We run the delivery service in several hospitals and want self-driving delivery robots with a locked cabinet, to take medicines and infusions from the pharmacy to the wards.
We shall operate the robots and pay for their repairs ourselves.

1. Carry 80 kg: 20 kg in each of four compartments of at least 35 litres. Each compartment opens only for the person it is meant for.
2. At most 550 mm wide, 750 mm long and 1,600 mm high. Narrower is better, because it meets beds in the corridors. It must turn round within a circle of 900 mm.
3. At most 130 kg empty.
4. Travel at 1.2 m/s on the level. Fully loaded, climb ramps of 1 in 12 and cross door sills of 10 mm.
5. Work 12 hours on a charge, then recharge itself at our docks. A dock's two sprung heads sit 65 and 93 mm above the floor, reach 40 mm out of its face and supply 29 V at 10 A.
6. Stop by itself for people, within 1.2 m from full speed, also on a wet floor (friction 0.2). Anyone standing beside it must be able to stop it.
7. Empty, withstand a sideways push of 150 N at the cabinet's top without tipping, however its wheels stand.
8. With a flat battery, one person can push it away, and a key still opens the compartments.
9. Withstand daily wiping with disinfectant. A leaking one-litre bag must not wet the other compartments.
10. Our technicians change the battery within 5 minutes, and worn wheels without dismantling the cabinet.
11. We need 200 a year, at about €18,000 each.
12. We expect a maker of mobile equipment with machining, welding, sheet metal, plastics, printing, coating and electronics assembly, and with suppliers of castings, extrusions, mouldings, forgings and rubber.

**Design reasoning**

## What the loaded robot asks of the floor

I start from a mass budget of 100 kg. The parts add up to an estimated 114 kg, so I calculate with 194 kg loaded.

On a 1 in 12 ramp, with 1.5% rolling resistance, each of two drive wheels of 165 mm needs 194 × 9.81 × (0.083 + 0.015) × 0.0825 / 2 = 7.7 N·m. At 1.2 m/s they turn at 139 rpm. A stop at 0.9 m/s² after 0.12 s of delay takes 0.14 + 0.80 = 0.94 m.

## Four doors on a narrow body

The compartments lie two by two, and all doors open to the right. A single stack of four would need doors as long as the body, which would swing about 540 mm into the corridor. These swing about 230 mm. Each compartment is 447 by 222 mm inside, and 398 mm high above or 438 mm below.

The doors hang at the body's ends on concealed hinges. A check strap of aramid cord stops each at 105°. A 150 N knock on the door's edge, 344 mm from the hinge, pulls 150 × 344 / 145 = 356 N in the strap, which breaks at 3 kN.

## Turning in a lift without losing grip

Two wheels driven against each other turn the robot on the spot. With their axle at mid-length, the bumper's corners sweep a circle of 773 mm. With the axle 232 mm nearer one end, where the casters are, the circle would be 1,197 mm.

Four casters and two wheels on a rigid chassis would leave the drive wheels hanging at a sill. Sprung drive wheels would need 194 × 0.9 / 0.2 = 873 N to brake the full load on a wet floor, but the empty robot weighs only 1,118 N, so little would be left on the casters to steady it.

I therefore use an equaliser without springs. On each side a swing arm carries the drive wheel and the front caster, a lever carries the rear caster, and a link joins the two over the axle. Pivots lie 108 mm from the axle and 124 mm from the casters, so at rest the drive wheels take 124 / 232 = 53% of whatever the robot weighs. Braking with the casters trailing lowers that to about 47%, which on a wet floor still gives 0.47 × 0.2 × 9.81 = 0.92 m/s². That barely covers the 0.9 planned, but 1.2² / 2 / (1.2 − 0.14) = 0.68 m/s² would stop it in time.

The arms turn 3.1° one way and 3.6° the other, which moves a wheel about 12 mm down and 14 mm up against the casters. Polyurethane buffers end the travel. A hydraulic damper on each side resists nodding.

Arms, levers and clevises are milled from aluminium, with the bores that must line up cut in one set-up. The arm is alike above and below, so one part serves both sides.

## The drive line

Each wheel has a 150 W motor of 0.95 N·m and a 9:1 planetary reducer: 8.5 N·m before losses, about 8 after them. The peak is limited to 18 N·m. A spring-applied brake and an encoder sit behind the motor.

The wheel runs on two 6906 bearings on a hollow steel spindle. A wheel load of 508 N, acting 17 mm beyond the spindle's shoulder, gives 508 × 17 / 1,560 = 5.5 MPa there. The drive cap's quill reaches through the spindle to the reducer's keyed shaft, so the stock reducer's shaft carries torque and no wheel load. At 18 N·m the key's flank bears 18,000 / 7 / 40 = 64 MPa.

## Chassis and cabinet

An 8 mm steel base plate carries all four pivots and keeps weight low. Four hexagon pillars stand on it and carry a 4 mm top plate. Four posts carry the aluminium deck and leave a 50 mm slot open all round for the scanners.

The compartments' end walls, dividers, shelves and ceiling are 304 stainless sheet, which stands disinfectant. The two side frames, one of which closes the compartments' backs, are powder-coated steel, 1.5 mm thick. The lower floor is the bare aluminium deck. I rivet them together, because welding would burn the finished coating. A loose formed tray in each compartment holds about 2 litres.

Doors and left wall are 2 mm aluminium. In steel of the same thickness, the door skins and the wall alone would add about 16 kg and use up the mass limit.

## Covers at 200 a year

The price rules out large injection moulds. Roof, front panel and plinth are vacuum-formed from 3 mm ABS; roof and plinth have 3° of draft. The base shells are cut from 4 mm ABS and bent hot. Only the small screen case is moulded, since it needs ribs, posts and screw wells. Three equipment holders and the stop buttons' wells are printed in nylon.

## Seeing people and stopping

Two safety scanners at opposite corners of the slot see 270° each. Depth cameras and floor sensors watch for obstacles and stairs. The bumpers lead the front by 6 mm, but their 17 mm of overtravel stops the robot only at docking speed. At any higher speed the scanners protect people. Two red buttons, wired in series, sit in the roof's front right and left rear corners. The front one alone would be 0.7 m from the left rear corner, and a short person reaches about 0.6 m.

## Power and cables

The mean load is 94 W, so 12 hours take 1,128 Wh of the 1,512 Wh pack. The base and the cabinet have separate fused converters. Nine cables rise through one duct, and none crosses a door hinge: the door lamps sit in the frame. Motor leads have slack for the arms.

A standby battery of 7.2 Wh holds both 6 W brakes open for about half an hour, while someone holds the release button and pushes at the rear grip. A rear key lock pulls all four latches through Bowden cables. In normal use, a card reader and the touch screen decide which latch opens.

Motors, reducers, brakes, casters, dampers, hinges, latches, scanners and computers are bought.

## Building and mending it

The drive units are built on the bench and pinned to the base plate. Casters, electrics, tray and top plate follow. The cabinet is riveted up on the deck around its harness. Panels, roof and doors come next, and the two base shells and the battery last.

With the charger socket's lid lifted out, twelve screws, all from outside, free the shells. Casters are unscrewed from below through their wells. The battery slides out behind a hatch with four screws and plugs itself in.

## Check against the brief

- Payload and compartments: met by calculation, with 39 litres in the smaller ones against 35. Spread over a 1.5 mm shelf held on four sides, 20 kg gives 0.61 × 196 × 222 / 447 / 1.5² = 26 MPa, where 304 yields at about 205. The loaded shelves are to be tested, and so is the software that gives each person one latch.
- Size: met, 474 × 680 × 1,433 mm of 550 × 750 × 1,600, turning within 773 of 900 mm; with the wider body that the push below asks for, 524 mm wide and turning within 801 mm.
- Mass: met by estimate, 114 of 130 kg, but above my own budget. The wider body adds to it, and the ramp caps it at 122 kg.
- Speed: met by calculation; the motors run at 1,250 of 1,500 rpm.
- Ramp: to be tested. The narrow body takes 7.7 of 8 N·m by calculation, with little continuous margin. The 8 N·m are used up at 194 × 8 / 7.7 = 202 kg, and the wider body must keep the loaded robot below that.
- Sills: the wheels' travel, 12 mm down and 14 up, covers the 10 mm. But from rest each loaded drive wheel needs at least 508 × 0.039 = 20 N·m on the sill's edge, more than the 18 N·m peak. So the robot must take sills with a run-up; its speed, and the way out of a halt against a sill, must be worked out and then tested.
- Twelve hours: met by calculation, with a quarter of the pack left.
- Dock: met by layout. The contacts are at 65 and 93 mm and lie 19 mm behind the bumper's nose, within the heads' reach. Finding the dock unaided is to be tested.
- Stopping: met by calculation, 0.94 of 1.2 m; to be tested wet.
- Stop by hand: met by layout. From a corner without a button the nearer one is √(393² + 77²) = 400 mm away, and from the sides no more than about that; on the widened body it will be about 450 mm. A short person reaches about 600 mm; to be tested with short people.
- Push of 150 N: missed. With all casters swung inward the empty robot tips at 1,118 × 0.153 / 1.22 = 140 N; with them trailing, at about 160 N. A body about 25 mm wider, with wheels and casters moved out to match, would just cure it. I have kept the narrow one for passing beds, but it could fall on someone. The body must grow by 50 mm to 524 mm, which gives 1,118 × 0.178 / 1.22 = 163 N. That is 9% to spare on an estimated mass, so the push is to be tested with all casters swung inward. The added weight eats into the ramp's margin, which must be worked out again.
- Flat battery: key release and brake release are provided; the pushing effort is to be tested.
- Cleaning and leaks: the tray holds twice the litre, but gaps of 5 to 11 mm remain round it. Splashes past its rim are to be tested, and so are the finishes, above all the bare deck, and the ABS and acrylic covers, which alcohol can crack, with your disinfectants.
- Battery in 5 minutes: to be tested. Wheels: the cabinet stays whole, but before a drive wheel comes off, the shell's side bracket must be removed, and on the right the charger socket's holder too; to be tested.
- Price: not costed. Parts, labour and tools for 200 a year must be added up against €18,000 before release. Formed covers, stock drives and parts shared between sides serve it, and the made parts stay within the trades you expect of the maker and its suppliers.

Two weaknesses remain. The dampers don't resist a steady push lengthwise: from an estimated 95 N at the roof the body slowly leans onto its buffers. How far it leans, and what push then tips it, must be worked out before release; the linkage may need centring springs. And if the brakes drop at full speed with only the front compartments loaded, the rear casters may lift a few millimetres. Weaker brakes must prevent that: these give 18 N·m at each wheel, while holding the full load on the ramp takes 194 × 9.81 × 0.083 × 0.0825 / 2 = 6.5 N·m. The right torque has to be worked out and tested, since such a stop grows longer, and 6.5 N·m would hardly slow a full robot already rolling down that ramp.

The model that follows doesn't have the wider body and the weaker brakes yet: it is still narrow, with the strong brakes. I shall not release it for building until both are in.

design.py (build123d, millimetres) builds the pieces and their assembly, and ends with product, the parts list, where each made piece names the folder of its shop programs. Its other words: bodies: what moves as one, the first standing still; joins: how the copies of a body hold; joints: a tree, each at 0 in the pose drawn; stops: copies that meet at the end of a range; loops: pins that close a linkage; couples: gears, screws, belts and cables; rolls: how it runs on the floor; cables: drawn only; order: each copy with the way it comes from, and how far; show: about six seconds of the product at work; along: threaded on before the wire is fixed; slings: cloth or cord fast to two bodies; bends: pressed aside as the other moves; carries: the load of its use; yearly: how many are made in a year; spec: the ratings, loads, sizes and flows of such a product; drives: what moves each axis; tools: tool points with their payload. Part 1 of 5:

FILE: design.py
"""Hospital delivery robot: a four-door cabinet on a differential-drive base.

The front, with the light strip, is toward -y; the doors are on the right, toward +x. Upright covers and walls keep
the floor as their datum for heights. Drive parts lie along their own z, which points out of the robot.
"""

import functools
import math

from build123d import *


UP, DOWN, RIGHT, LEFT, FRONT, REAR = (0, 0, 1), (0, 0, -1), (1, 0, 0), (-1, 0, 0), (0, -1, 0), (0, 1, 0)
SIDES, ENDS, ROWS = (1, -1), (-1, 1), (1, -1)  # right and left; front and rear; upper and lower
SIDE_NAMES = ("right", "left")
CLEAR = {3: 3.4, 4: 4.5, 5: 5.5, 6: 6.6, 8: 9}  # clearance holes, ISO 273 medium
PITCH = {3: 0.5, 4: 0.7, 5: 0.8, 6: 1, 8: 1.25}
CLINCH_HOLE = 5.4  # self-clinching nut M4
GAP, BOND = 0.3, 0.1  # round a cover in its window; glue line
EDGE_BREAK, OPENING_RIM = 0.3, 200  # brushed onto the large sheets: round their outline, and each opening with a longer rim than this


def four(x, y):
    """The corners of a rectangle about the origin."""
    return [(side * x, end * y) for end in ENDS for side in SIDES]


def ring(pcd, count, start=0):
    """Places on a pitch circle."""
    return [(pcd / 2 * math.cos(a), pcd / 2 * math.sin(a)) for a in (math.radians(start + 360 * k / count) for k in range(count))]


def shifted(spots, x, y):
    return [(x + u, y + v) for u, v in spots]


# Body in plan
HALF_W, HALF_L, CORNER_R = 225, 320, 60
CORNER_X, CORNER_Y = HALF_W - CORNER_R, HALF_L - CORNER_R

# Base shell
SHELL_T, SHELL_Z, SHELL_TOP = 4, 35, 204
SHELL_X, SHELL_Y = HALF_W - SHELL_T, HALF_L - SHELL_T  # inner faces
LIGHT_W = 18  # every lens
LAMP_Z, LAMP_X, LAMP_Y = 181, 114, 203  # corner lights: height, and where they end
BACKER_T, BACKER_H = 2, 28
BUMPER_Z, BUMPER_H, BUMPER_OUT, BUMPER_Y, BUMPER_END_R = 33, 17, 12, 185, 10
BUMPER_AHEAD = 20  # across the ends it leads the brow by 6 and the doors by 10, and switches after 3
BUMPER_LEAD_Y, BUMPER_LEAD_Z = 197, 44
RECESS_HALF, RECESS_Z, RECESS_H = 72, 113, 96  # window of the camera insert
EYE_X, EYE_DEPTH, EYE_ANGLE = 56, 14, 30  # the two cameras, whose views cross
SHELL_SCREW_Z = (62, 162)
INSERT_SCREWS = [(side * 83, z) for side in SIDES for z in SHELL_SCREW_Z]
SIDE_SCREW_Y = 40
SEAM_Y, TONGUE_T = SIDE_SCREW_Y + 12, 2  # the two halves lap under the side screws
SWITCH_Y, SWITCH_Z, SWITCH_D = 130, 152, 30
SERVICE_Y, SERVICE_Z, SERVICE_SIZE = -130, 123, 108
SERVICE_MAGNETS = [(SERVICE_Y + end * 45, SERVICE_Z - 18) for end in ENDS]  # 12 above the ledge that the hatch tips over, so 9 N opens it
HATCH_HALF, HATCH_Z, HATCH_SCREW_X, HATCH_SCREW_Z = 104, 108, 80, (115, 180)  # battery hatch
CHARGE_HALF, CHARGE_SILL, CONTACT_Z, CONTACT_SIZE, CONTACT_STUD_X, LUG_L = 36, 51, (65, 93), (60, 20, 3), 18, 16
CHARGE_SCREWS = [(side * 47, z) for side in SIDES for z in (62, 94)]
FOOT_SCREW_X, FOOT_SCREW_Y = 25, 300  # feet of the camera insert and the charge block

# Scanner slot
SLOT_COVER_T, LID_X, LID_Y = 3, 187, 235
SCANNER_X, SCANNER_Y, SCANNER_Z, SCANNER_SIDE = 170, 256, 150, 56
SCANNERS = [(SCANNER_X, -SCANNER_Y), (-SCANNER_X, SCANNER_Y)]
COVER_SCREWS = four(194, 140) + four(120, 150)
DUCT_AT, DUCT_Z, DUCT_D, DUCT_WALL, DUCT_L = (0, -115), 198, 32, 2, 64

# Chassis
BASE_T, PLATE_T, PLATE_Z = 8, 4, 30  # the base plate carries all four pivots, and keeps the weight low
PLATE_TOP, TOP_PLATE_Z = PLATE_Z + BASE_T, SHELL_TOP - PLATE_T
CASTER_H, CASTER_D, CASTER_TRAIL, CASTER_WELL, CASTER_FLANGE = 100, 75, 25, 140, (76, 60, 6)
CASTER_X, CASTER_Y, PILLAR_X, PILLAR_Y = 120, 232, 150, 158
CASTERS, CASTER_HOLES, PILLARS = four(CASTER_X, CASTER_Y), four(30, 23), four(PILLAR_X, PILLAR_Y)
PILLAR_AF, PILLAR_STUD, PILLAR_TAP, SPACER_AF, SPACER_TAP = 17, 18, 16, 10, 10
WAIST_D, WAIST_L, WAIST_RAMP = 16, 50, (2, 8)  # in the middle of a pillar; each end runs out so far in radius and in length
SCANNER_FOOT_Y, SCANNER_FOOT_X, SCANNER_HOLES, SCANNER_BRACKET_T = 58, 11, ring(28, 4), 3
SIDE_BRACKET_T, SIDE_FOOT = 4, [(200, 97), (200, 116)]
SERVICE_FOOT, SERVICE_WELL_Y, SERVICE_WELL_X, SOCKET_Z = [(205, -130), (205, -105)], -119, 200, 148

# Drive unit: z from the swing arm's outer face
WHEEL_D, WHEEL_W, WHEEL_Z, HUB_D, BAND_D = 165, 40, 9, 145, 149
AXLE_Z, ARM_X, ARM_T = WHEEL_D / 2, 158, 20
ARM_MID = ARM_X - ARM_T / 2
ARM_WEB, ARM_POCKET_D = 8, 61
PILOT_D, REDUCER_HOLES, RATIO, SHAFT_D = 40, ring(52, 4, 45), 9, 14  # 60 mm planetary frame
REDUCER_END, MOTOR_END, BRAKE_END, ENCODER_END = -53, -113, -137, -151
MOTOR_HOLES, BRAKE_HOLES, ENCODER_HOLES = ring(70, 4, 45), ring(46, 3, 90), ring(30, 2)
TAIL_D, TAIL_FLAT, TAIL_PLAY = 8, 3, 0.02  # the motor's rear shaft; its flat, so far from the axis, drives the brake's hub and the encoder's disc
BRAKE_HUB, BRAKE_HUB_Z = 14, (MOTOR_END - 1, MOTOR_END - 8, MOTOR_END - 16)  # a square that the brake disc floats on, then a collar
BRAKE_DISC_Z, BRAKE_DISC_T, ENCODER_DISC_Z, ENCODER_DISC_D, ENCODER_DISC_T = MOTOR_END - 7.9, 5.8, BRAKE_END - 8.5, 21, 5
BRAKE_SET_L, ENCODER_SET_L, BRAKE_SET_Z, ENCODER_SET_Z = 3, 6, sum(BRAKE_HUB_Z[1:]) / 2, ENCODER_DISC_Z + ENCODER_DISC_T / 2  # a set screw in each bears on the flat
SHAFT_END = 27
BEARING_BORE, BEARING_D, BEARING_W, BEARING_Z = 30, 47, 9, (12, 28)  # 6906
HUB_BORE, SPINDLE_D = BEARING_D - 0.02, BEARING_BORE - 0.01  # N7 for the turning ring, g6 for the standing one
BEARING_END, BEARING_GAP = BEARING_Z[1] + BEARING_W, BEARING_Z[1] - BEARING_Z[0] - BEARING_W
SPINDLE_FLANGE_D, SPINDLE_FLANGE_T, SPINDLE_END, SPINDLE_BORE, SPINDLE_SINK, SPINDLE_SINK_D = 70, 8, 41, 24, 5.2, 9.5
CAP_Z, CAP_D, CAP_T, CAP_HOLES, CAP_TAP, QUILL_D, QUILL_Z, QUILL_BORE = 47, 72, 5, ring(60, 4, 45), 13, 23, -1, 20
KEY_W, KEY_L, KEY_Z, KEYWAY_TO = 5, 25, 0, 9.3  # DIN 6885; its flank bears 29 MPa at the rated torque, 64 at the peak
CLAMP_X, CLAMP_SEAT, CLAMP_Z = 9.5, 4, -43  # screw of the reducer's clamping hub
HUB_WINDOWS, HUB_WINDOW_D = ring(102, 8, 22.5), 20

# Suspension: heights from the axle
# On each side a swing arm carries the drive wheel and the front caster, a lever carries the rear caster, and a link ties the two over the axle.
# So the drive wheels take 53% of whatever the robot weighs, and the cabinet stands on all six wheels with no spring to sway on:
PIVOT_Y, PIVOT_D, BUSH_D, ARM_DROOP, ARM_BUMP = -108, 12, 14, 3.1, 3.6  # the wheel moves 12 down and 14 up against the casters; a sill or the foot of a 5 degree ramp takes 10
ARM_SEAT, SEAT_Y, SEAT_SCREWS, CASTER_PLATE_T = CASTER_H - AXLE_Z, (112, 146), (123, 138), 10  # where a caster plate is screwed on
ARM_EAR, ARM_TAIL, ARM_END, LEVER_TOP = 60, 20, 66, 97
LINK_Z, LINK_T, LINK_W, LINK_PIN_D, LINK_BUSH_D, LINK_GAP = (46, 86), 3, 18, 8, 10, 22.4
SLEEVE_D, SLEEVE_BORE, SLEEVE_L, SLEEVE_SINK, SLEEVE_HOLE = 10, 8.4, 14, 6, 10.1  # a dowel sleeve round each of a caster plate's screws keeps the caster within 2 of its place; it has 4 of room
# A damper from each front caster plate to the link's nose, 197 from the linkage's pole, lets the wheels follow the floor but holds the body against a nod:
# when the brakes drop at full speed with only the front compartments loaded, it nods 0.7 degrees
DAMPER_FOOT_Y, DAMPER_PIN_Z, DAMPER_NOSE_Y, DAMPER_FORK_L = -sum(SEAT_SCREWS) / 2, 23, -26, 32  # the pin's height is from the caster plate
DAMPER_D, DAMPER_TUBE_L, DAMPER_EYE_D, DAMPER_ROD_D, DAMPER_STROKE, PISTON_D, PISTON_Z = 16, 72, 14, 6, 30, 12, (38, 44)
CASTER_PLATE_TOP = CASTER_H + CASTER_PLATE_T
DAMPER_LINE = Vector(0, DAMPER_NOSE_Y - DAMPER_FOOT_Y, AXLE_Z + LINK_Z[1] - CASTER_PLATE_TOP - DAMPER_PIN_Z)
DAMPER_L = 126  # eye to eye, fully out
# Two buffers on the swing arm's tail end the travel before the damper's stroke does: one meets the base plate, the other a pad under the lever that then lies square to it
BUFFER_D, BUFFER_H, BUFFER_TAP, BUFFER_Y = 20, 15, 12, 58
BUMP_PAD_Y, BUMP_PAD_Z, BUMP_PAD_ANGLE = 38, 40.6, 6.8
CLEVIS_W, CLEVIS_L, CLEVIS_H, CLEVIS_SLOT, CLEVIS_FLOOR, CLEVIS_HOLES, CLEVIS_TAP = 45, 30, 58, 22.4, 24, four(14, 8), 14
DOWEL_D, DOWEL_L, DOWEL_DEPTH, CLEVIS_DOWELS = 5, 16, 10, [(0, end * 9) for end in ENDS]  # they aim the drive wheels within a quarter of a degree
DOWEL_SLOT = (DOWEL_D + 0.04, DOWEL_D + 1, DOWEL_D)  # the clevis takes one dowel in a hole and the other in a slot
LEAD_IN = 0.5  # chamfer of a bore or a fork

# Cabinet covers
PLINTH_Z, PLINTH_TOP, FORMED_T, FORMED_R, DRAFT = 257, 293, 3, 6, 3
PLINTH_POST_D, PLINTH_DUCT_D = 23, 36
FRAME_Z, FRAME_TOP = 294, 1198
SPLIT_Z, DOOR_GAP, COVER_HALF_H = 746, 3, 453
COVER_OUT, COVER_T, COVER_EDGE, COVER_R = 10, 2, 115, 45  # doors and left wall stand proud of the body
DOOR_CORNER_R = 3  # at the free edges
PAN_X, PAN_Y = HALF_W + COVER_OUT - 2 * COVER_T, HALF_L + COVER_OUT - 2 * COVER_T  # inner faces of a door
INDICATOR_Y, INDICATOR_Z, INDICATOR_SIZE, INDICATOR_LED_Y = 42, {1: 194, -1: 263}, (30, 8), 31  # heights from the split
PANEL_HALF, PANEL_Y = 119.5, HALF_L - FORMED_T
STRIP_Z, STRIP_L = 746, 552
BROW_Z, BROW_SIZE, BROW_OUT = 1099, (196, 72, 28), 14
BROW_FACE_Z, BROW_FACE = 1107, (184, 46, 20)
BROW_SLOT_Z, BROW_SLOT, CAMERA_BRACKET_T = 1077, (88, 10), 2
BATTEN_W, BATTEN_L, BATTEN_Y, BATTEN_HOLES = 25, 812, 150, (-346, -66, 66, 346)
FAN_Z, FAN_HOLES, SPEAKER_Z, SPEAKER_HOLES = 1140, four(25, 25), 960, four(26, 26)
LOCK_X, LOCK_Z, LOCK_D, LOCK_L = 50, 1005, 22, 22  # key lock in the rear panel, which frees the doors without power
SPLITTER_Z, SPLITTER_SIZE = 1075, (24, 14, 70)  # above it, its one cable becomes four
RAIL_Z, RAIL_H, RAIL_DEPTH, RAIL_RIVETS = 1060, 70, 30, [(20, way * 18) for way in ROWS]  # a steel rail between the two frames takes the hand that pushes the robot
GRIP_FLANGE, GRIP_POCKET, GRIP_DEPTH, GRIP_SCREWS = (136, 50, 8), (100, 36, 8), 26, [(side * 60, 0) for side in SIDES]  # a flush grip on that rail
BUTTON_X, BUTTON_D, BUTTON_L = 90, 16, 20  # reset and brake release, each in a thumb's reach of the grip
CHANNEL_DEPTH, CHANNEL_WALL, CHANNEL_OVER = 9, 1.2, 9

# Roof
ROOF_TOP, SPINE_TOP, SPINE_FOOT, SPINE_CROWN, SPINE_R, SPINE_FLARE = 1219, 1262, 115, 91, 25, 12
SPINE_COVER_T, SPINE_COVER_HALF, SPINE_COVER_X = 1.5, 298, 125
ROOF_LIGHT_Z, ROOF_LIGHT_L = 1228, 164
STOP_AT, STOP_WELL_D, STOP_HOLE_D, STOP_FLOOR = (168, -243), 54, 54.6, 1203
STOP_SPOTS = [STOP_AT, (-STOP_AT[0], -STOP_AT[1])]  # in opposite corners, so that anyone beside the robot has one within about 400
ROOF_BOSSES = four(175, 150)

# Screen: u runs to the rear, v up its face and w out of it, from the lower front edge
SCREEN_X, SCREEN_Z, SCREEN_TILT = 126, 1241, 20
BEZEL_U, BEZEL_H, BEZEL_T, BEZEL_R, BEZEL_WALL, MOULD_DRAFT = (-170, 148), 205, 14, 10, 2.5, 1.5
DISPLAY_AT, DISPLAY_WINDOW, DISPLAY_SIZE, DISPLAY_SINK = (-38, 101), (218, 140), (230, 152, 7), 3
HOUSING_U, HOUSING_V, HOUSING_W, HOUSING_WALL = (-166, 138), (5, 194), -50, 3
HOUSING_R, HOLLOW_R, LIP_ROOT_R = (5, 3), (3, HOUSING_WALL / 2), 1  # corners in plan, and other edges; the lip is 1.2 wide at its narrowest
HOUSING_MID = sum(HOUSING_U) / 2
FACE_CAMERA_AT, READER_AT, READER_SIZE = (-38, 185), (108, 55), (44, 50, 5)
BEZEL_SCREWS, HOUSING_LIP = [(side * 146, v) for side in SIDES for v in (96, 188)], 2.5  # from the middle of the housing
STAND_Z, STAND_V, STAND_LIP, STAND_HEEL = SPINE_TOP + BOND + SPINE_COVER_T, 88, 5, 32
STAND_SCREWS, STAND_L, STAND_TAP, STAND_SINK_D = [(side * 100, 79) for side in SIDES], 300, 9, 7
HOUSING_SCREWS, SPRUE_V = [(side * 138, 50) for side in SIDES], 65  # from inside, into the stand's toe
STAND_FEET = [(x, HOUSING_MID + end * 125) for x in (45, 57) for end in ENDS]
SCREEN_CABLE_AT, SCREEN_CABLE_SLOT = (56, HOUSING_MID), (10, 26, 5)
TABLET_AT, TABLET_W, TABLET_HOLES = (HOUSING_MID, 124), 11, four(50, 18)

# Carcass
BOSS_D, BOSS_L, BOSS_TAP = 16, 56, 13
DECK_T, DECK_Z = 4, PLINTH_Z + FORMED_T + BOSS_L
DECK_TOP = DECK_Z + DECK_T
FRAME_T, WALL_T, SHELF_T = 1.5, 1, 1.5
INNER_X, WALL_Y, DIVIDER_Y = HALF_W - FRAME_T, PANEL_Y - BOSS_L - WALL_T, 37
POST_X, LIP_X = 120, 96  # the frames' return flanges and their lips
SHELF_TOP, CEILING_TOP, SHELF_FLANGE = 760, ROOF_TOP - FORMED_T - BOSS_L, 24
OPENING_Y, OPENING_Z, OPENING_R = (46, 251), (16, 410), 12  # heights from the split
# Gasket: a hollow D of closed-cell EPDM with a smooth skin, which wipes clean; the shut door squeezes it to 5.8 between the coats, with about 30 N
GASKET_W, GASKET_T, GASKET_WALL, GASKET_SET_BACK = 8, 8, 1.2, 1
PAN_OVERLAP = (4, 56)  # a door's pan reaches so far over the opening's sides, and over its head and sill
SPILL_SIZE, SPILL_H, SPILL_T, SPILL_RIB = (436, 200, 16), 30, 2, (20, 6)  # a tray in each compartment holds 2 litres, and lifts out to be washed; its rib clears the screws
RIVET_HOLE, DECK_RIVET, SHELF_RIVET = 4.2, 17, 14  # how far a rivet lies from the face of its tray
CEILING_Z, SHELF_Y = CEILING_TOP - SHELF_T, (WALL_Y + DIVIDER_Y + WALL_T) / 2
RIVET_LEVELS = (DECK_TOP - DECK_RIVET, SHELF_TOP - SHELF_RIVET, CEILING_Z + SHELF_RIVET)
SHELF_RIVET_Y, END_RIVET_X = (-70, 70), (-180, 0, 180)
SIDE_RIVET_Y = [end * SHELF_Y + y for end in ENDS for y in SHELF_RIVET_Y]
LIP_RIVET_X, LIP_HALF_H, TAB_RIVET_Y, TAB_RIVET_Z = 106, 30, 24, (360, SPLIT_Z, 1120)
PANEL_BOSSES = [(side * 75, z) for z in (364, 630, 890, 1150) for side in SIDES]
PLINTH_BOSSES = four(190, PILLAR_Y)
RISER_X, RISER_D = (-110, 130), 36  # the harness passes deck and ceiling here
TRUNK = list(zip([*ring(18, 8), (0, 0)], (5, 3, 3, 3, 3, 4, 3, 4, 4)))  # place and diameter of each of its cables
LATCH_LEAD, RELEASE_LEAD = (6, 4), (5, 11)  # places of each latch's two cables in the second riser
LOCK_BOARD, LOCK_BOARD_AT, LOCK_BOARD_HOLES = (150, 120), (0, 0, CEILING_Z + 8), four(70, 55)
LOCK_PLUGS = {
    "inlet": (-56, 10), "corner lights": (-66, -12), "front light": (-40, -52), "strip light": (-22, -52), "rear light": (-40, 52), "fan": (-24, 52), "screen": (-4, 52),
    "door 1": (56, -30), "door 3": (56, -10), "door 4": (56, 10), "door 2": (56, 30),
}
ANTENNA_AT, ANTENNA_D, ANTENNA_H = (-40, 200), 46, 15  # under the plastic spine, clear of the screen's stand and above all of the cabinet's metal
ANTENNA_Z = SPINE_TOP - FORMED_T - ANTENNA_H

# Battery and electrics
TRAY_T, TRAY_Z, TRAY_HALF, TRAY_Y, TRAY_FEET = 2, 126, 103, (-260, 310), four(88, 160)
TRAY_TOP = TRAY_Z + TRAY_T
TRAY_WAY_AT, TRAY_WAY = (-34, -116.5), (102, 37, 8)  # the cables pass the tray here
TRAY_WINDOW_W, FUSE_X, FUSE_Y = 110, (-30, -9, 2), -14  # the power board's fuses, from its middle: all three lie under the tray's window
BATTERY_W, BATTERY_L, BATTERY_H, BATTERY_VOLTS, RAIL_VOLTS = 200, 386, 68, 25.2, 24  # 7 x 12 cells 21700 of 5 Ah, in three nested layers of 7 x 4
BATTERY_Y, BATTERY_PLAY = SHELL_Y - BATTERY_L, 1
STOP_Y = BATTERY_Y - BATTERY_PLAY
STOP_SCREWS = [(x, STOP_Y - 15) for x in (-10, 70)]
DRAWER_X, DRAWER_Z, DRAWER_NOSE, DRAWER_DEPTH = -52, 175, (30, 12), 16  # the pack plugs itself in here
DRAWER_SCREWS, DRAWER_PINS = [(DRAWER_X + side * 24, DRAWER_Z) for side in SIDES], (DRAWER_X - 12, DRAWER_X - 2)
# Cased units: centre, size and the holes of their fixing ears
UNITS = {
    "Servo driver": ((0, -100, PLATE_TOP), (150, 90, 31), four(82, 30)),
    "Safety controller": ((0, -200, PLATE_TOP), (72, 84, 36), [(-43, 0), (43, 0)]),
    "Contactor": ((0, 185, PLATE_TOP), (56, 44, 48), [(-35, 0), (35, 0)]),
    "Main fuse": ((-45, -150, TRAY_TOP), (56, 22, 24), [(-35, 0), (35, 0)]),
    "Branch fuse": ((0, 228, PLATE_TOP), (56, 22, 24), [(-35, 0), (35, 0)]),
    "Inertial unit": ((105, 70, PLATE_TOP), (24, 28, 14), [(0, -21), (0, 21)]),
    "Computer": ((0, -210, TRAY_TOP), (150, 90, 52), four(82, 28)),
    "Router": ((58, -120, TRAY_TOP), (50, 44, 26), [(-32, 0), (32, 0)]),
    "Converter": ((0, 266, PLATE_TOP), (74, 32, 74), [(-43, 0), (43, 0)]),
    "Standby battery": ((0, -266, PLATE_TOP), (56, 36, 46), [(-35, 0), (35, 0)]),
    "Charge guard": ((-198, -140, PLATE_TOP), (30, 64, 30), [(0, -39), (0, 39)]),
    "Cabinet converter": ((-120, -115, CEILING_TOP), (74, 74, 32), [(0, -43), (0, 43)]),  # in the roof bay
}
# Their keyed sockets: the face, and the place on it from the unit's middle (on a side: along it, and above the foot)
SOCKET_SIZE, SOCKET_DEPTH, SOCKET_KEY = (10, 8), 3, 1
SOCKETS = {
    "Servo driver": {
        "plus": (REAR, 0, 18), "minus": (UP, -54, -15), "return": (UP, 10, 36), "cabinet return": (UP, -30, -8), "controller": (FRONT, 20, 18), "logic": (UP, -24, 36), "torque off": (UP, 0, -38), "battery": (UP, -40, -5), "computer": (UP, -45, -26),
        **{f"{hand} {name}": (UP, side * u, v) for side, hand in zip(SIDES, SIDE_NAMES) for name, u, v in (("motor", 64, -36), ("encoder", 14, -35))},
        **{f"{hand} floor {end}": ((side, 0, 0), end * 12, 14) for side, hand in zip(SIDES, SIDE_NAMES) for end in ENDS},
    },
    "Safety controller": {
        "board": (UP, 8, 18), "torque off": (UP, -6, 18), "stop button": (UP, -6, -14), "reset": (UP, 8, -14), "CAN": (REAR, 20, 18), "slope": (RIGHT, 24, 18),
        "front edge": (LEFT, 24, 6), "rear edge": (RIGHT, 24, 6), "right encoder": (UP, 24, 30), "left encoder": (UP, -24, 30),
        "front scanner": (UP, 24, 4), "front fields": (UP, 28, -24), "rear scanner": (UP, -24, 4), "rear fields": (UP, -24, -24),
    },
    "Computer": {
        "supply": (REAR, -16, 28), "CAN": (REAR, -45, 34), "brow camera": (REAR, 4, 32), "router": (RIGHT, 28, 34), "inertial unit": (RIGHT, -10, 34), "right camera": (FRONT, 20, 36), "left camera": (FRONT, -20, 36),
    },
    "Router": {"supply": (LEFT, 14, 19), "screen": (LEFT, 5, 9), "antenna": (UP, -16, 12), "computer": (UP, 15, 10), "front scanner": (UP, 12, -10), "rear scanner": (UP, -10, -15)},
    "Converter": {"plus": (FRONT, 18, 50), "minus": (FRONT, -4, 64), "out": (FRONT, 28, 64)},
    "Cabinet converter": {"plus": (REAR, -2, 22), "minus": (REAR, -16, 22), "out": (REAR, 26, 22)},
    "Standby battery": {"board": (UP, 14, 0), "button": (UP, -14, 0)},
    "Charge guard": {"dock plus": (UP, -7, 22), "dock minus": (UP, 7, 22), "pack": (UP, 0, 2), "hand charger": (UP, 0, -20)},
}
EAR_T = 2
FLOOR_SENSORS, SENSOR_EAR = four(192, 285), 16  # outside the casters both ways, so that one meets an edge first from any side
BOARD_T = 1.6
POWER_BOARD, POWER_BOARD_AT, POWER_BOARD_HOLES = (150, 90), (-15, 95, PLATE_TOP + 8), four(70, 40)
POWER_PLUGS = {
    "rear scanner": (-59, 33), "computer": (-43, 33), "contactor": (-5, 33), "safety controller": (27, 33), "router": (44, 33), "front scanner": (57, 33),
    "brake release": (66, 12), "inlet": (64, -18), "right brake": (48, 4), "left brake": (-18, 4), "driver": (-52.5, 12),
}

# Door furniture: heights from the split
HINGE_X, HINGE_Y, HINGE_Z, HINGE_H, HINGE_PITCH, DOOR_SWING = 117.5, 324.5, (72, 382), 50, 30, 105
HINGE_SCREW_Y, HINGE_STUD_X = 300, 140
# A check strap of cord from the head of each opening stops the open door. It pulls 145 from the hinge line, so 150 N on the door's edge puts 360 N on it, and no stop load on the hinges
ANCHOR_T, ANCHOR_W, ANCHOR_FOOT, ANCHOR_EYE, ANCHOR_EYE_D = 2.5, 44, 27, 11, 6  # a folded eye at each of its ends
ANCHOR_HOLES = [(20, way * 14) for way in ROWS]  # from the back of the eye's leg
STRAP_D, STRAP_LOOP_R, STRAP_SPAN, STRAP_STEP, STRAP_Y = 2.5, 5.5, 40, 10, 130  # with the door shut its loops hang so far apart, the door's so much lower
ANCHOR_SCREW_Y, CEILING_ANCHOR_X = [end * STRAP_Y + y for end in ENDS for _, y in ANCHOR_HOLES], 206
HINGE_LEVELS = sorted(SPLIT_Z + row * z for row in ROWS for z in HINGE_Z)
NOTCH_X, NOTCH_H, NOTCH_R = COVER_EDGE - 1, HINGE_H + 8, 3  # in the end panels
LATCH_X, LATCH_Y, LATCH_Z, LATCH_STROKE, LATCH_LIFT, LATCH_HOLES = 209, 19.5, 228, 8, 4, (14, 44)
LATCH_SLOT, HAND_HOLE_X, HAND_HOLE, HAND_HOLE_SCREWS = 7, 135, (90, 120, 15), four(51, 66)  # a latch is set in slots, and changed through a hand hole
STRIKER_T, STRIKER_Y, STRIKER_STUDS = 2, 24, (11, 23)
EJECTOR_Y, EJECTOR_RIVETS, EJECTOR_T, EJECTOR_ARM, EJECTOR_FREE = 17, (50, 64), 0.5, 70, 10


# ---- Sketches and features that many pieces share


def level(z):
    """Sketch plane in x and y; it faces up."""
    return Plane.XY.offset(z)


def across(y):
    """Sketch plane in x and z; it faces the front."""
    return Plane.XZ.offset(-y)


def along(x):
    """Sketch plane in y and z; it faces right."""
    return Plane.YZ.offset(x)


def at(x, y, z, up=UP, x_dir=None):
    """A place whose z points along up."""
    return Location(Plane((x, y, z), x_dir=x_dir, z_dir=up))


def rounded(plane, centre, width, height, radius=0):
    """A rectangle; a radius of half its shorter side makes it a slot."""
    with BuildSketch(plane) as sketch:
        with Locations(centre):
            if radius >= min(width, height) / 2:
                SlotOverall(max(width, height), min(width, height), rotation=90 * (height > width))
            elif radius:
                RectangleRounded(width, height, radius)
            else:
                Rectangle(width, height)
    return sketch.sketch


def grown(plane, centre, size, by):
    """A rectangle of (width, height, radius), so much larger all round."""
    width, height, radius = size
    return rounded(plane, centre, width + 2 * by, height + 2 * by, radius + by)


def outline(plane, corners):
    """A polygon through (u, v) or (u, v, radius)."""
    turn = sum(a[0] * b[1] - b[0] * a[1] for a, b in zip(corners, [*corners[1:], corners[0]]))
    with BuildSketch(plane) as sketch:
        Polygon(*[c[:2] for c in (corners if turn > 0 else corners[::-1])], align=None)
        for u, v, radius in (c for c in corners if len(c) == 3):
            fillet(sketch.vertices().sort_by_distance((u, v, 0))[0], radius)
    return sketch.sketch


def offset_line(line, distance):
    """The corners of a line moved to its left; their radii stay concentric."""
    points = [Vector(p[:2]) for p in line]
    lefts = [(b - a).normalized().rotate(Axis.Z, 90) for a, b in zip(points, points[1:])]
    moved = []
    for corner, point, a, b in zip(line, points, [lefts[0], *lefts], [*lefts, lefts[-1]]):
        point += (a + b) * (distance / (1 + a.dot(b)))
        moved.append((point.X, point.Y, *(r - math.copysign(1, a.cross(b).Z) * distance for r in corner[2:])))
    return moved


def bent(plane, line, thickness):
    """The section of a bent sheet: one face runs along line, and the sheet lies to its left (right, if negative)."""
    return outline(plane, [*line, *offset_line(line, thickness)[::-1]])


def holes(plane, spots, d, depth, mode=Mode.SUBTRACT):
    """Round holes or bosses, from a plane into what lies behind it."""
    with BuildSketch(plane) as sketch:
        with Locations(*spots):
            Circle(d / 2)
    extrude(sketch.sketch, amount=-depth, mode=mode)


def cones(spots, z, bottom_d, top_d, height, mode=Mode.ADD):
    """Drafted bosses or holes that rise from a level."""
    with Locations(*[(x, y, z) for x, y in spots]):
        Cone(bottom_d / 2, top_d / 2, height, align=(Align.CENTER, Align.CENTER, Align.MIN), mode=mode)


def roots(builder, z, diameters):
    """The edges where bosses of these diameters meet a level."""
    return builder.edges().filter_by(GeomType.CIRCLE).filter_by(lambda e: e.is_closed and abs(e.arc_center.Z - z) < 0.01 and round(2 * e.radius, 1) in diameters)


def sharp_edges(part):
    """The edges where two faces meet at an angle."""
    normals = {}
    for face in part.faces():
        for edge in face.edges():
            normals.setdefault(edge, []).append(face.normal_at(edge @ 0.5))
    return [edge for edge, ways in normals.items() if ways[0].get_angle(ways[-1]) > 5]


def break_edges(sheet, thickness, size):
    """Chamfers a sheet's outline and openings on both faces; size 0 leaves it as the laser cuts it."""
    if size:
        rims = Wire.combine([edge for edge in sharp_edges(sheet.part) if abs(edge.length - thickness) > 0.001])
        chamfer([edge for rim in rims if rim.length > OPENING_RIM for edge in rim.edges()], size)


def tapped(plane, spots, d, depth):
    """Blind threads, with the tap drill's run-out under them."""
    holes(plane, spots, d, depth)
    holes(plane, spots, round(d - PITCH[d], 1), depth + 3 * PITCH[d])


def lead_in(plane, spots, d):
    """Chamfers the mouths of bores that lie behind a plane."""
    with Locations(*[plane.location * Pos(u, v, -LEAD_IN) for u, v in spots]):
        Cone(d / 2, d / 2 + LEAD_IN, LEAD_IN, align=(Align.CENTER, Align.CENTER, Align.MIN), mode=Mode.SUBTRACT)


def block(xs, ys, zs, mode=Mode.ADD):
    """A box between two values on each axis."""
    with Locations((min(xs), min(ys), min(zs))):
        Box(*(max(v) - min(v) for v in (xs, ys, zs)), align=Align.MIN, mode=mode)


def rod(d, z0, z1, mode=Mode.ADD):
    """A cylinder on the z axis."""
    holes(level(max(z0, z1)), [(0, 0)], d, abs(z1 - z0), mode)


def lathe(profile, mode=Mode.ADD):
    """A profile of (radius, z) turned about the z axis."""
    revolve(outline(Plane.XZ, profile), Axis.Z, mode=mode)


def ring_groove(root, z0, z1):
    """A groove round a shaft on the z axis."""
    lathe([(root / 2, z0), (root, z0), (root, z1), (root / 2, z1)], Mode.SUBTRACT)


def hexagon(af, z0, z1, mode=Mode.ADD):
    with BuildSketch(level(z0)) as sketch:
        RegularPolygon(af / 2, 6, major_radius=False)
    extrude(sketch.sketch, amount=z1 - z0, mode=mode)


def tray(half_x, half_y, thickness, flange):
    """A sheet with its upper face at z = 0 and four flanges turned down, relieved at the corners."""
    bend = 2 * thickness
    for plane, half, length in ((across(0), half_x, half_y), (along(0), half_y, half_x)):
        line = [(half, -flange), (half, 0, bend), (-half, 0, bend), (-half, -flange)]
        extrude(bent(plane, line, thickness), amount=length - bend - 1, both=True)


def side_holes(spots, d):
    """Holes at (y, z) through both sides."""
    holes(along(HALF_W + 1), spots, d, 2 * HALF_W + 2)


def end_holes(spots, d):
    """Holes at (x, z) through both ends."""
    holes(across(-HALF_L - COVER_OUT), spots, d, 2 * (HALF_L + COVER_OUT))


# ---- Covers of the base


def shell_half(end):
    """A U of ABS, bent hot, with the slots of two corner lights; it slides off the finished robot lengthwise."""
    seam, y, half = SEAM_Y + end * GAP / 2, end * HALF_L, LIGHT_W / 2
    line = [(-HALF_W, seam), (-HALF_W, y, CORNER_R), (HALF_W, y, CORNER_R), (HALF_W, seam)]
    extrude(bent(level(SHELL_Z), line, -end * SHELL_T), amount=SHELL_TOP - SHELL_Z)
    for side in SIDES:
        block((side * (LAMP_X + half), side * 2 * HALF_W), (end * (LAMP_Y + half), 2 * y), (LAMP_Z - half, LAMP_Z + half), Mode.SUBTRACT)
    end_holes([(side * (LAMP_X + half), LAMP_Z) for side in SIDES], LIGHT_W)
    side_holes([(end * (LAMP_Y + half), LAMP_Z)], LIGHT_W)
    holes(along(end * HALF_W), [(end * BUMPER_LEAD_Y, BUMPER_LEAD_Z)], 5, end * SHELL_T)


def make_front_shell():
    with BuildPart() as shell:
        shell_half(-1)
        extrude(rounded(across(-HALF_L), (0, RECESS_Z), 2 * RECESS_HALF, RECESS_H, 6), amount=-SHELL_T, mode=Mode.SUBTRACT)
        holes(across(-HALF_L), INSERT_SCREWS, CLEAR[3], SHELL_T)
        side_holes([(SIDE_SCREW_Y, z) for z in SHELL_SCREW_Z], CLEAR[4])
        extrude(rounded(along(HALF_W), (SERVICE_Y, SERVICE_Z), SERVICE_SIZE, SERVICE_SIZE, 6), amount=-SHELL_T, mode=Mode.SUBTRACT)
    return shell.part


def make_rear_shell():
    """The charge block stiffens it under the battery hatch."""
    half = [(HATCH_HALF, SHELL_TOP), (HATCH_HALF, HATCH_Z), (CHARGE_HALF, HATCH_Z), (CHARGE_HALF, CHARGE_SILL, 3)]
    with BuildPart() as shell:
        shell_half(1)
        holes(along(HALF_W), [(SWITCH_Y, SWITCH_Z)], SWITCH_D + 0.5, SHELL_T)
        extrude(outline(across(HALF_L), [*half, *[(-x, *rest) for x, *rest in half[::-1]]]), amount=SHELL_T, mode=Mode.SUBTRACT)
        holes(across(SHELL_Y), CHARGE_SCREWS, CLEAR[3], SHELL_T)
    return shell.part


def make_shell_tongue():
    """Solvent-welded behind the rear shell, it slips between the front shell and a side bracket."""
    low, high = SHELL_SCREW_Z
    with BuildPart() as tongue:
        extrude(rounded(along(0), (SEAM_Y + 6, (low + high) / 2), 60, high - low + 24, 6), amount=TONGUE_T)
        holes(along(TONGUE_T), [(SIDE_SCREW_Y, z) for z in SHELL_SCREW_Z], 5.5, TONGUE_T)
    return tongue.part


LAMP_LEGS, TAPE_R = (CORNER_X - LAMP_X, CORNER_Y - LAMP_Y), CORNER_R - SHELL_T - BACKER_T


def lamp_band(z, radius, thickness, beyond):
    """A band round the front right corner, about the corner's own axis; it ends beyond the lens by so much."""
    return bent(level(z), [(-LAMP_LEGS[0] - beyond, -radius), (radius, -radius, radius), (radius, LAMP_LEGS[1] + beyond)], thickness)


def make_corner_lens():
    """Opal strip, bent hot."""
    half = LIGHT_W / 2 - 0.2
    straight = half + GAP
    with BuildPart() as lens:
        extrude(lamp_band(0, CORNER_R, SHELL_T, -straight), amount=half, both=True)
        holes(across(-CORNER_R), [(straight - LAMP_LEGS[0], 0)], 2 * half, SHELL_T, Mode.ADD)
        holes(along(CORNER_R), [(LAMP_LEGS[1] - straight, 0)], 2 * half, SHELL_T, Mode.ADD)
    return lens.part


def make_lens_backer():
    """Clear strip behind the shell, which carries the lens and its light."""
    with BuildPart() as backer:
        extrude(lamp_band(0, CORNER_R - SHELL_T, BACKER_T, 5), amount=BACKER_H / 2, both=True)
    return backer.part


def make_corner_tape():
    with BuildPart() as tape:
        extrude(lamp_band(0, TAPE_R, 4, -6), amount=5, both=True)
    return tape.part


def make_safety_edge():
    """Pressure-sensitive rubber bumper round the front end."""
    def round_the_end(x, y, radius):
        return [(-x, -BUMPER_Y), (-x, -y, radius), (x, -y, radius), (x, -BUMPER_Y)]

    nose = HALF_L + BUMPER_AHEAD
    with BuildPart() as edge:
        extrude(outline(level(0), [*round_the_end(HALF_W, HALF_L, CORNER_R), *round_the_end(HALF_W + BUMPER_OUT, nose, CORNER_R + BUMPER_OUT)[::-1]]), amount=BUMPER_H)
        fillet(edge.edges().filter_by(Axis.Z).filter_by(lambda e: abs(e.center().Y + BUMPER_Y) < 0.01 and abs(e.center().X) > HALF_W + 1), BUMPER_END_R)
        fillet([e for e in edge.edges() if abs(e.center().Y + nose) < 0.01 and abs(e.center().X) < 1], 7)
    return edge.part


CAMERA_SIZE, CAMERA_SCREW = (90, 25, 25), 22.5  # RealSense D435 pattern: two M3 at 45


def eye(side):
    """The recess's slanted wall in front of a camera, from the insert's flange; x is upright."""
    a = math.radians(EYE_ANGLE)
    return Plane((side * EYE_X, EYE_DEPTH - SHELL_T, RECESS_Z), x_dir=UP, z_dir=(-side * math.sin(a), -math.cos(a), 0))


def recess(z, grow):
    """The recess in plan, or the wall round it."""
    mouth, floor, slope = RECESS_HALF - 2, 43, math.tan(math.radians(EYE_ANGLE))
    depth = lambda x: EYE_DEPTH - SHELL_T + (EYE_X - x) * slope
    half = [(mouth, -SHELL_T), (mouth, depth(mouth)), (floor, depth(floor))]
    return outline(level(z), offset_line([*half, *[(-x, y) for x, y in half[::-1]]], -grow))


def make_camera_insert():
    """Front recess with two camera holders; y = 0 is the inside of the shell."""
    wall, low, high = 2, RECESS_Z - RECESS_H / 2 + 2, RECESS_Z + RECESS_H / 2 - 2
    long, wide, deep = CAMERA_SIZE
    with BuildPart() as insert:
        extrude(rounded(across(0), (0, (PLATE_TOP + 172) / 2), 184, 172 - PLATE_TOP, 4), amount=-2.5)
        holes(across(0), INSERT_SCREWS, 10, 5.5, Mode.ADD)
        extrude(rounded(across(0), (0, RECESS_Z), 2 * (RECESS_HALF - GAP), RECESS_H - 2 * GAP, 6), amount=SHELL_T)
        with BuildPart():
            extrude(recess(low - wall, wall), amount=high - low + 2 * wall)
            block((-100, 100), (-SHELL_T, 0), (0, 200), Mode.SUBTRACT)
        block((-38, 38), (0, 26), (PLATE_TOP, PLATE_TOP + 11))
        for side in SIDES:
            holder = eye(side)
            extrude(rounded(holder.offset(-wall - deep), (-1.5, 0), long + 3, wide), amount=-3)
            extrude(rounded(holder.offset(-1), (-long / 2 - 1.6, 0), 2.8, wide), amount=-deep - 4)
            extrude(rounded(holder.offset(-1), (-1.5, side * (wide / 2 + 1.5)), long + 3, 2.4), amount=-deep - 4)
            extrude(rounded(holder.offset(-wall - deep), (-1.5, side * wide / 2), long + 3, 5.4), amount=-3)
            extrude(rounded(holder.offset(-wall), (20, 0), long + 40.4, wide + 0.6), amount=-deep, mode=Mode.SUBTRACT)
            extrude(rounded(holder, (0, 0), 86, 19, 9.5), amount=-wall, mode=Mode.SUBTRACT)
            holes(holder.offset(-wall - deep), [(row * CAMERA_SCREW, 0) for row in ROWS], CLEAR[3], 3)
        with BuildPart(mode=Mode.SUBTRACT):
            extrude(recess(low, 0), amount=high - low)
            extrude(rounded(across(-SHELL_T), (0, RECESS_Z), 2 * RECESS_HALF - 4, high - low, 4), amount=-40, mode=Mode.INTERSECT)
        holes(across(0), INSERT_SCREWS, 4, 5.5)
        holes(level(PLATE_TOP + 11), [(side * FOOT_SCREW_X, SHELL_Y - FOOT_SCREW_Y) for side in SIDES], 5, 11)
    return insert.part


def make_service_hatch():
    with BuildPart() as hatch:
        extrude(rounded(level(0), (0, 0), SERVICE_SIZE - 4 * GAP, SERVICE_SIZE - 4 * GAP, 5.5), amount=SHELL_T)
    return hatch.part


def make_battery_hatch():
    height = SHELL_TOP - HATCH_Z
    with BuildPart() as hatch:
        extrude(rounded(level(0), (0, height / 2), 2 * (HATCH_HALF - GAP), height - 2 * GAP, 1), amount=SHELL_T)
        holes(level(SHELL_T), [(side * HATCH_SCREW_X, z - HATCH_Z) for side in SIDES for z in HATCH_SCREW_Z], CLEAR[4], SHELL_T)
    return hatch.part


def scanner_windows(depth, grow):
    """Square openings, set cornerwise, for the two scanners."""
    for x, y in SCANNERS:
        extrude(rounded(Plane((x, y, 0), x_dir=(1, 1, 0), z_dir=UP), (0, 0), SCANNER_SIDE + grow, SCANNER_SIDE + grow, 4), amount=depth, mode=Mode.SUBTRACT)


def make_slot_cover():
    with BuildPart() as cover:
        extrude(rounded(level(0), (0, 0), 2 * HALF_W, 2 * HALF_L, CORNER_R), amount=SLOT_COVER_T)
        extrude(rounded(level(0), (0, 0), 2 * LID_X, 2 * LID_Y, 4), amount=SLOT_COVER_T, mode=Mode.SUBTRACT)
        scanner_windows(SLOT_COVER_T, 0)
        holes(level(SLOT_COVER_T), COVER_SCREWS[:4], CLEAR[3], SLOT_COVER_T)
    return cover.part


def make_slot_lid():
    with BuildPart() as lid:
        extrude(rounded(level(0), (0, 0), 2 * LID_X - 2, 2 * LID_Y - 2, 3), amount=SLOT_COVER_T)
        scanner_windows(SLOT_COVER_T, 0)
        top = level(SLOT_COVER_T)
        holes(top, COVER_SCREWS[4:], CLEAR[3], SLOT_COVER_T)
        holes(top, PILLARS, 22, SLOT_COVER_T)
        holes(top, [DUCT_AT], DUCT_D + 0.2, SLOT_COVER_T)
    return lid.part


# ---- Covers of the cabinet


def rim(z, inset, past):
    """The body's outline at a formed cover's rim, drawn in by inset and carried past the rim along the draft."""
    inset -= past * math.tan(math.radians(DRAFT))
    return rounded(level(z - past), (0, 0), 2 * (HALF_W - inset), 2 * (HALF_L - inset), CORNER_R - inset)


def plinth_body(inset, past=0):
    """The plinth upside down, as it is formed, from its rim."""
    with BuildPart() as body:
        extrude(rim(0, inset, past), amount=PLINTH_TOP - PLINTH_Z - inset + past, taper=DRAFT)
        fillet(body.faces().sort_by(Axis.Z)[-1].edges(), FORMED_R - inset)
    return body.part


def make_plinth():
    height = PLINTH_TOP - PLINTH_Z
    with BuildPart() as plinth:
        add(plinth_body(0))
        add(plinth_body(FORMED_T, 1), mode=Mode.SUBTRACT)
        holes(level(height), PILLARS, PLINTH_POST_D, FORMED_T)
        holes(level(height), [DUCT_AT], PLINTH_DUCT_D, FORMED_T)
    return plinth.part


def brow_body(inset):
    """The front panel with its brow, or the tool side of it; z = 0 is the panel's back, y is the height."""
    base, lean, bevel = FORMED_T - inset, 0.66 * inset, 0.31 * inset
    section = lambda z, mid, w, h, r: rounded(level(z), (0, mid + (bevel - lean) / 2), w - 2 * lean, h - lean - bevel, r - lean)
    with BuildPart() as body:
        block((-PANEL_HALF - 20, PANEL_HALF + 20), (FRAME_Z - 20, FRAME_TOP + 20), (-10, base))
        loft([section(base, BROW_Z, *BROW_SIZE), section(base + BROW_OUT, BROW_FACE_Z, *BROW_FACE)])
        fillet(body.faces().sort_by(Axis.Z)[-1].edges(), 5 - inset)
        fillet(body.faces().filter_by(Plane.XY).sort_by(Axis.Z)[1].inner_wires()[0].edges(), 1.5 + inset)
    return body.part


def panel_outline(plane):
    """An end panel, notched for the four hinges."""
    edge = [(PANEL_HALF, FRAME_Z)]
    for z in HINGE_LEVELS:
        low, high = z - NOTCH_H / 2, z + NOTCH_H / 2
        edge += [(PANEL_HALF, low), (NOTCH_X, low, NOTCH_R), (NOTCH_X, high, NOTCH_R), (PANEL_HALF, high)]
    return outline(plane, [(-PANEL_HALF, FRAME_Z), *edge, (PANEL_HALF, FRAME_TOP - 0.5), (-PANEL_HALF, FRAME_TOP - 0.5)])


def make_front_panel():
    with BuildPart() as panel:
        add(brow_body(0))
        add(brow_body(FORMED_T), mode=Mode.SUBTRACT)
        extrude(panel_outline(level(0)), amount=30, mode=Mode.INTERSECT)
        extrude(rounded(level(0), (0, STRIP_Z), LIGHT_W, STRIP_L, LIGHT_W / 2), amount=FORMED_T, mode=Mode.SUBTRACT)
        extrude(rounded(level(0), (0, BROW_SLOT_Z), *BROW_SLOT, BROW_SLOT[1] / 2), amount=30, mode=Mode.SUBTRACT)
    return panel.part


def make_rear_panel():
    """With slots for the fan and the speaker, a window for the grip, and holes for the key lock, the reset and the brake release."""
    with BuildPart() as panel:
        extrude(panel_outline(level(0)), amount=FORMED_T)
        holes(level(FORMED_T), [(LOCK_X, LOCK_Z)], LOCK_D + 0.4, FORMED_T)
        holes(level(FORMED_T), [(side * BUTTON_X, RAIL_Z) for side in SIDES], BUTTON_D + 0.4, FORMED_T)
        extrude(grown(level(0), (0, RAIL_Z), GRIP_FLANGE, 1), amount=FORMED_T, mode=Mode.SUBTRACT)
        for z, fixing in ((FAN_Z, FAN_HOLES), (SPEAKER_Z, SPEAKER_HOLES)):
            holes(level(FORMED_T), shifted(fixing, 0, z), CLEAR[4], FORMED_T)
            for k, length in zip(range(-3, 4), (28, 40, 52, 54, 52, 40, 28)):
                extrude(rounded(level(0), (0, z + 7.5 * k), length, 4, 2), amount=FORMED_T, mode=Mode.SUBTRACT)
    return panel.part


def make_lens(length):
    with BuildPart() as lens:
        extrude(rounded(level(0), (0, 0), length - 2 * GAP, LIGHT_W - 2 * GAP, LIGHT_W / 2), amount=FORMED_T)
    return lens.part


def make_strip_lens():
    return make_lens(STRIP_L)


def make_roof_lens():
    return make_lens(ROOF_LIGHT_L)

def door_sheet(end, row, inset, edge, low, high, radius):
    """A door's sheet, wrapped round the corner, with z = 0 at the split."""
    x, y = HALF_W + COVER_OUT - inset, HALF_L + COVER_OUT - inset
    line = [(edge, end * y), (x, end * y, CORNER_R + COVER_OUT - inset), (x, end * low)]
    extrude(bent(level(row * low), line, -end * COVER_T), amount=row * (high - low))
    extrude(outline(across(0), [(edge, row * low), (2 * x, row * low), (2 * x, row * high), (edge, row * high, radius)]), amount=2 * y, both=True, mode=Mode.INTERSECT)
    free_edge = [(end * low, row * z, DOOR_CORNER_R) for z in (high, low)]
    extrude(outline(along(0), [*free_edge, (2 * end * y, row * low), (2 * end * y, row * high)]), amount=2 * x, mode=Mode.INTERSECT)


def make_door_skin(end, row, edge_break):
    with BuildPart() as skin:
        door_sheet(end, row, 0, COVER_EDGE, DOOR_GAP / 2, COVER_HALF_H, COVER_R)
        extrude(rounded(along(PAN_X), (end * INDICATOR_Y, row * INDICATOR_Z[row]), *INDICATOR_SIZE, INDICATOR_SIZE[1] / 2), amount=COVER_OUT, mode=Mode.SUBTRACT)
        break_edges(skin, COVER_T, edge_break)
    return skin.part


def make_door_skin_01(edge_break=EDGE_BREAK):
    return make_door_skin(-1, 1, edge_break)


def make_door_skin_02(edge_break=EDGE_BREAK):
    return make_door_skin(1, 1, edge_break)


def make_door_skin_03(edge_break=EDGE_BREAK):
    return make_door_skin(-1, -1, edge_break)


def make_door_skin_04(edge_break=EDGE_BREAK):
    return make_door_skin(1, -1, edge_break)


def make_indicator_lens():
    with BuildPart() as lens:
        extrude(rounded(level(0), (0, 0), INDICATOR_SIZE[0] - 0.4, INDICATOR_SIZE[1] - 0.4, INDICATOR_SIZE[1] / 2), amount=COVER_T)
    return lens.part


def make_left_wall(edge_break=EDGE_BREAK):
    """z = 0 at the height of the doors' split."""
    x, y, radius = HALF_W + COVER_OUT, HALF_L + COVER_OUT, CORNER_R + COVER_OUT
    with BuildPart() as wall:
        extrude(bent(level(0), [(-COVER_EDGE, y), (-x, y, radius), (-x, -y, radius), (-COVER_EDGE, -y)], COVER_T), amount=COVER_HALF_H, both=True)
        extrude(rounded(across(0), (-COVER_EDGE - x, 0), 2 * x, 2 * COVER_HALF_H, COVER_R), amount=2 * y, both=True, mode=Mode.INTERSECT)
        break_edges(wall, COVER_T, edge_break)
    return wall.part


# ---- Roof and screen: z = 0 at the floor


def spine_line(reach):
    """The roof's upper face across the spine, from right to left."""
    half = [(SPINE_FOOT, ROOF_TOP, SPINE_FLARE), (SPINE_CROWN, SPINE_TOP, SPINE_R)]
    return [(reach, ROOF_TOP), *half, *[(-x, z, r) for x, z, r in half[::-1]], (-reach, ROOF_TOP)]


def under_spine(inset):
    """All that lies under the roof's upper face, drawn in by inset."""
    reach = HALF_W + 20
    return outline(across(0), [*offset_line(spine_line(reach), inset), (-reach, FRAME_TOP - 50), (reach, FRAME_TOP - 50)])


def roof_body(inset, past=0):
    with BuildPart() as body:
        extrude(rim(FRAME_TOP, inset, past), amount=120, taper=DRAFT)
        extrude(under_spine(inset), amount=HALF_L + 20, both=True, mode=Mode.INTERSECT)
        fillet(body.edges().filter_by(lambda e: abs(e.center().Y) > HALF_L - 10 and e.center().Z > SPINE_TOP - inset - 0.1), FORMED_R - inset)
    return body.part


def roof_end(end):
    """The inside of the spine's end face, at the light."""
    a = math.radians(DRAFT)
    y = HALF_L - FORMED_T - (ROOF_LIGHT_Z - FRAME_TOP) * math.tan(a)
    return Plane((0, end * y, ROOF_LIGHT_Z), x_dir=(-end, 0, 0), z_dir=(0, end * math.cos(a), math.sin(a)))


def screen_holes(top, depth):
    """The screen's screws and cable pass the spine."""
    holes(level(top), STAND_FEET, CLEAR[4], depth)
    extrude(rounded(level(top), SCREEN_CABLE_AT, *SCREEN_CABLE_SLOT), amount=-depth, mode=Mode.SUBTRACT)


def make_roof():
    with BuildPart() as roof:
        add(roof_body(0))
        add(roof_body(FORMED_T, 1), mode=Mode.SUBTRACT)
        for end in ENDS:
            extrude(rounded(roof_end(end).offset(-1), (0, 0), ROOF_LIGHT_L, LIGHT_W, LIGHT_W / 2), amount=FORMED_T + 2, mode=Mode.SUBTRACT)
        holes(level(ROOF_TOP), STOP_SPOTS, STOP_HOLE_D, FORMED_T)
        screen_holes(SPINE_TOP, FORMED_T)
    return roof.part


def make_spine_cover():
    with BuildPart() as cover:
        extrude(bent(across(0), offset_line(spine_line(SPINE_COVER_X), -BOND), -SPINE_COVER_T), amount=SPINE_COVER_HALF, both=True)
        screen_holes(STAND_Z, SPINE_COVER_T)
    return cover.part


def make_stop_well():
    """z = 0 under its flange."""
    r, floor = STOP_WELL_D / 2, STOP_FLOOR - ROOF_TOP - BOND
    with BuildPart() as well:
        lathe([(11.2, floor - 2.5), (r, floor - 2.5, 2), (r, 0), (r + 4, 0), (r + 4, 1.2), (r - 2, 1.2, 1), (r - 2, floor, 2), (11.2, floor)])
    return well.part


SCREEN = Plane((SCREEN_X, 0, SCREEN_Z), x_dir=REAR, z_dir=(math.cos(math.radians(SCREEN_TILT)), 0, math.sin(math.radians(SCREEN_TILT))))


def on_screen(v, w):
    """x and z of a point of the screen."""
    point = SCREEN.from_local_coords((0, v, w))
    return point.X, point.Z


BEZEL_W, BEZEL_MID = BEZEL_U[1] - BEZEL_U[0], sum(BEZEL_U) / 2
HOUSING = Plane(SCREEN.from_local_coords((HOUSING_MID, 0, -BEZEL_T)), x_dir=FRONT, z_dir=-SCREEN.z_dir)  # at its rim; z points to the back
HOUSING_DEPTH = -BEZEL_T - HOUSING_W


def bezel_outline(z, middle, inset):
    return rounded(level(z), (middle, BEZEL_H / 2), BEZEL_W - 2 * inset, BEZEL_H - 2 * inset, BEZEL_R - inset)


def bezel_body():
    """The bezel before it is hollowed; z = 0 on its face."""
    with BuildPart() as body:
        extrude(bezel_outline(-BEZEL_T, BEZEL_MID, 0), amount=BEZEL_T, taper=MOULD_DRAFT)
        fillet(body.faces().sort_by(Axis.Z)[-1].edges(), 2.5)
        extrude(rounded(level(0), DISPLAY_AT, *DISPLAY_WINDOW, 2), amount=-DISPLAY_SINK, mode=Mode.SUBTRACT)
    return body.part
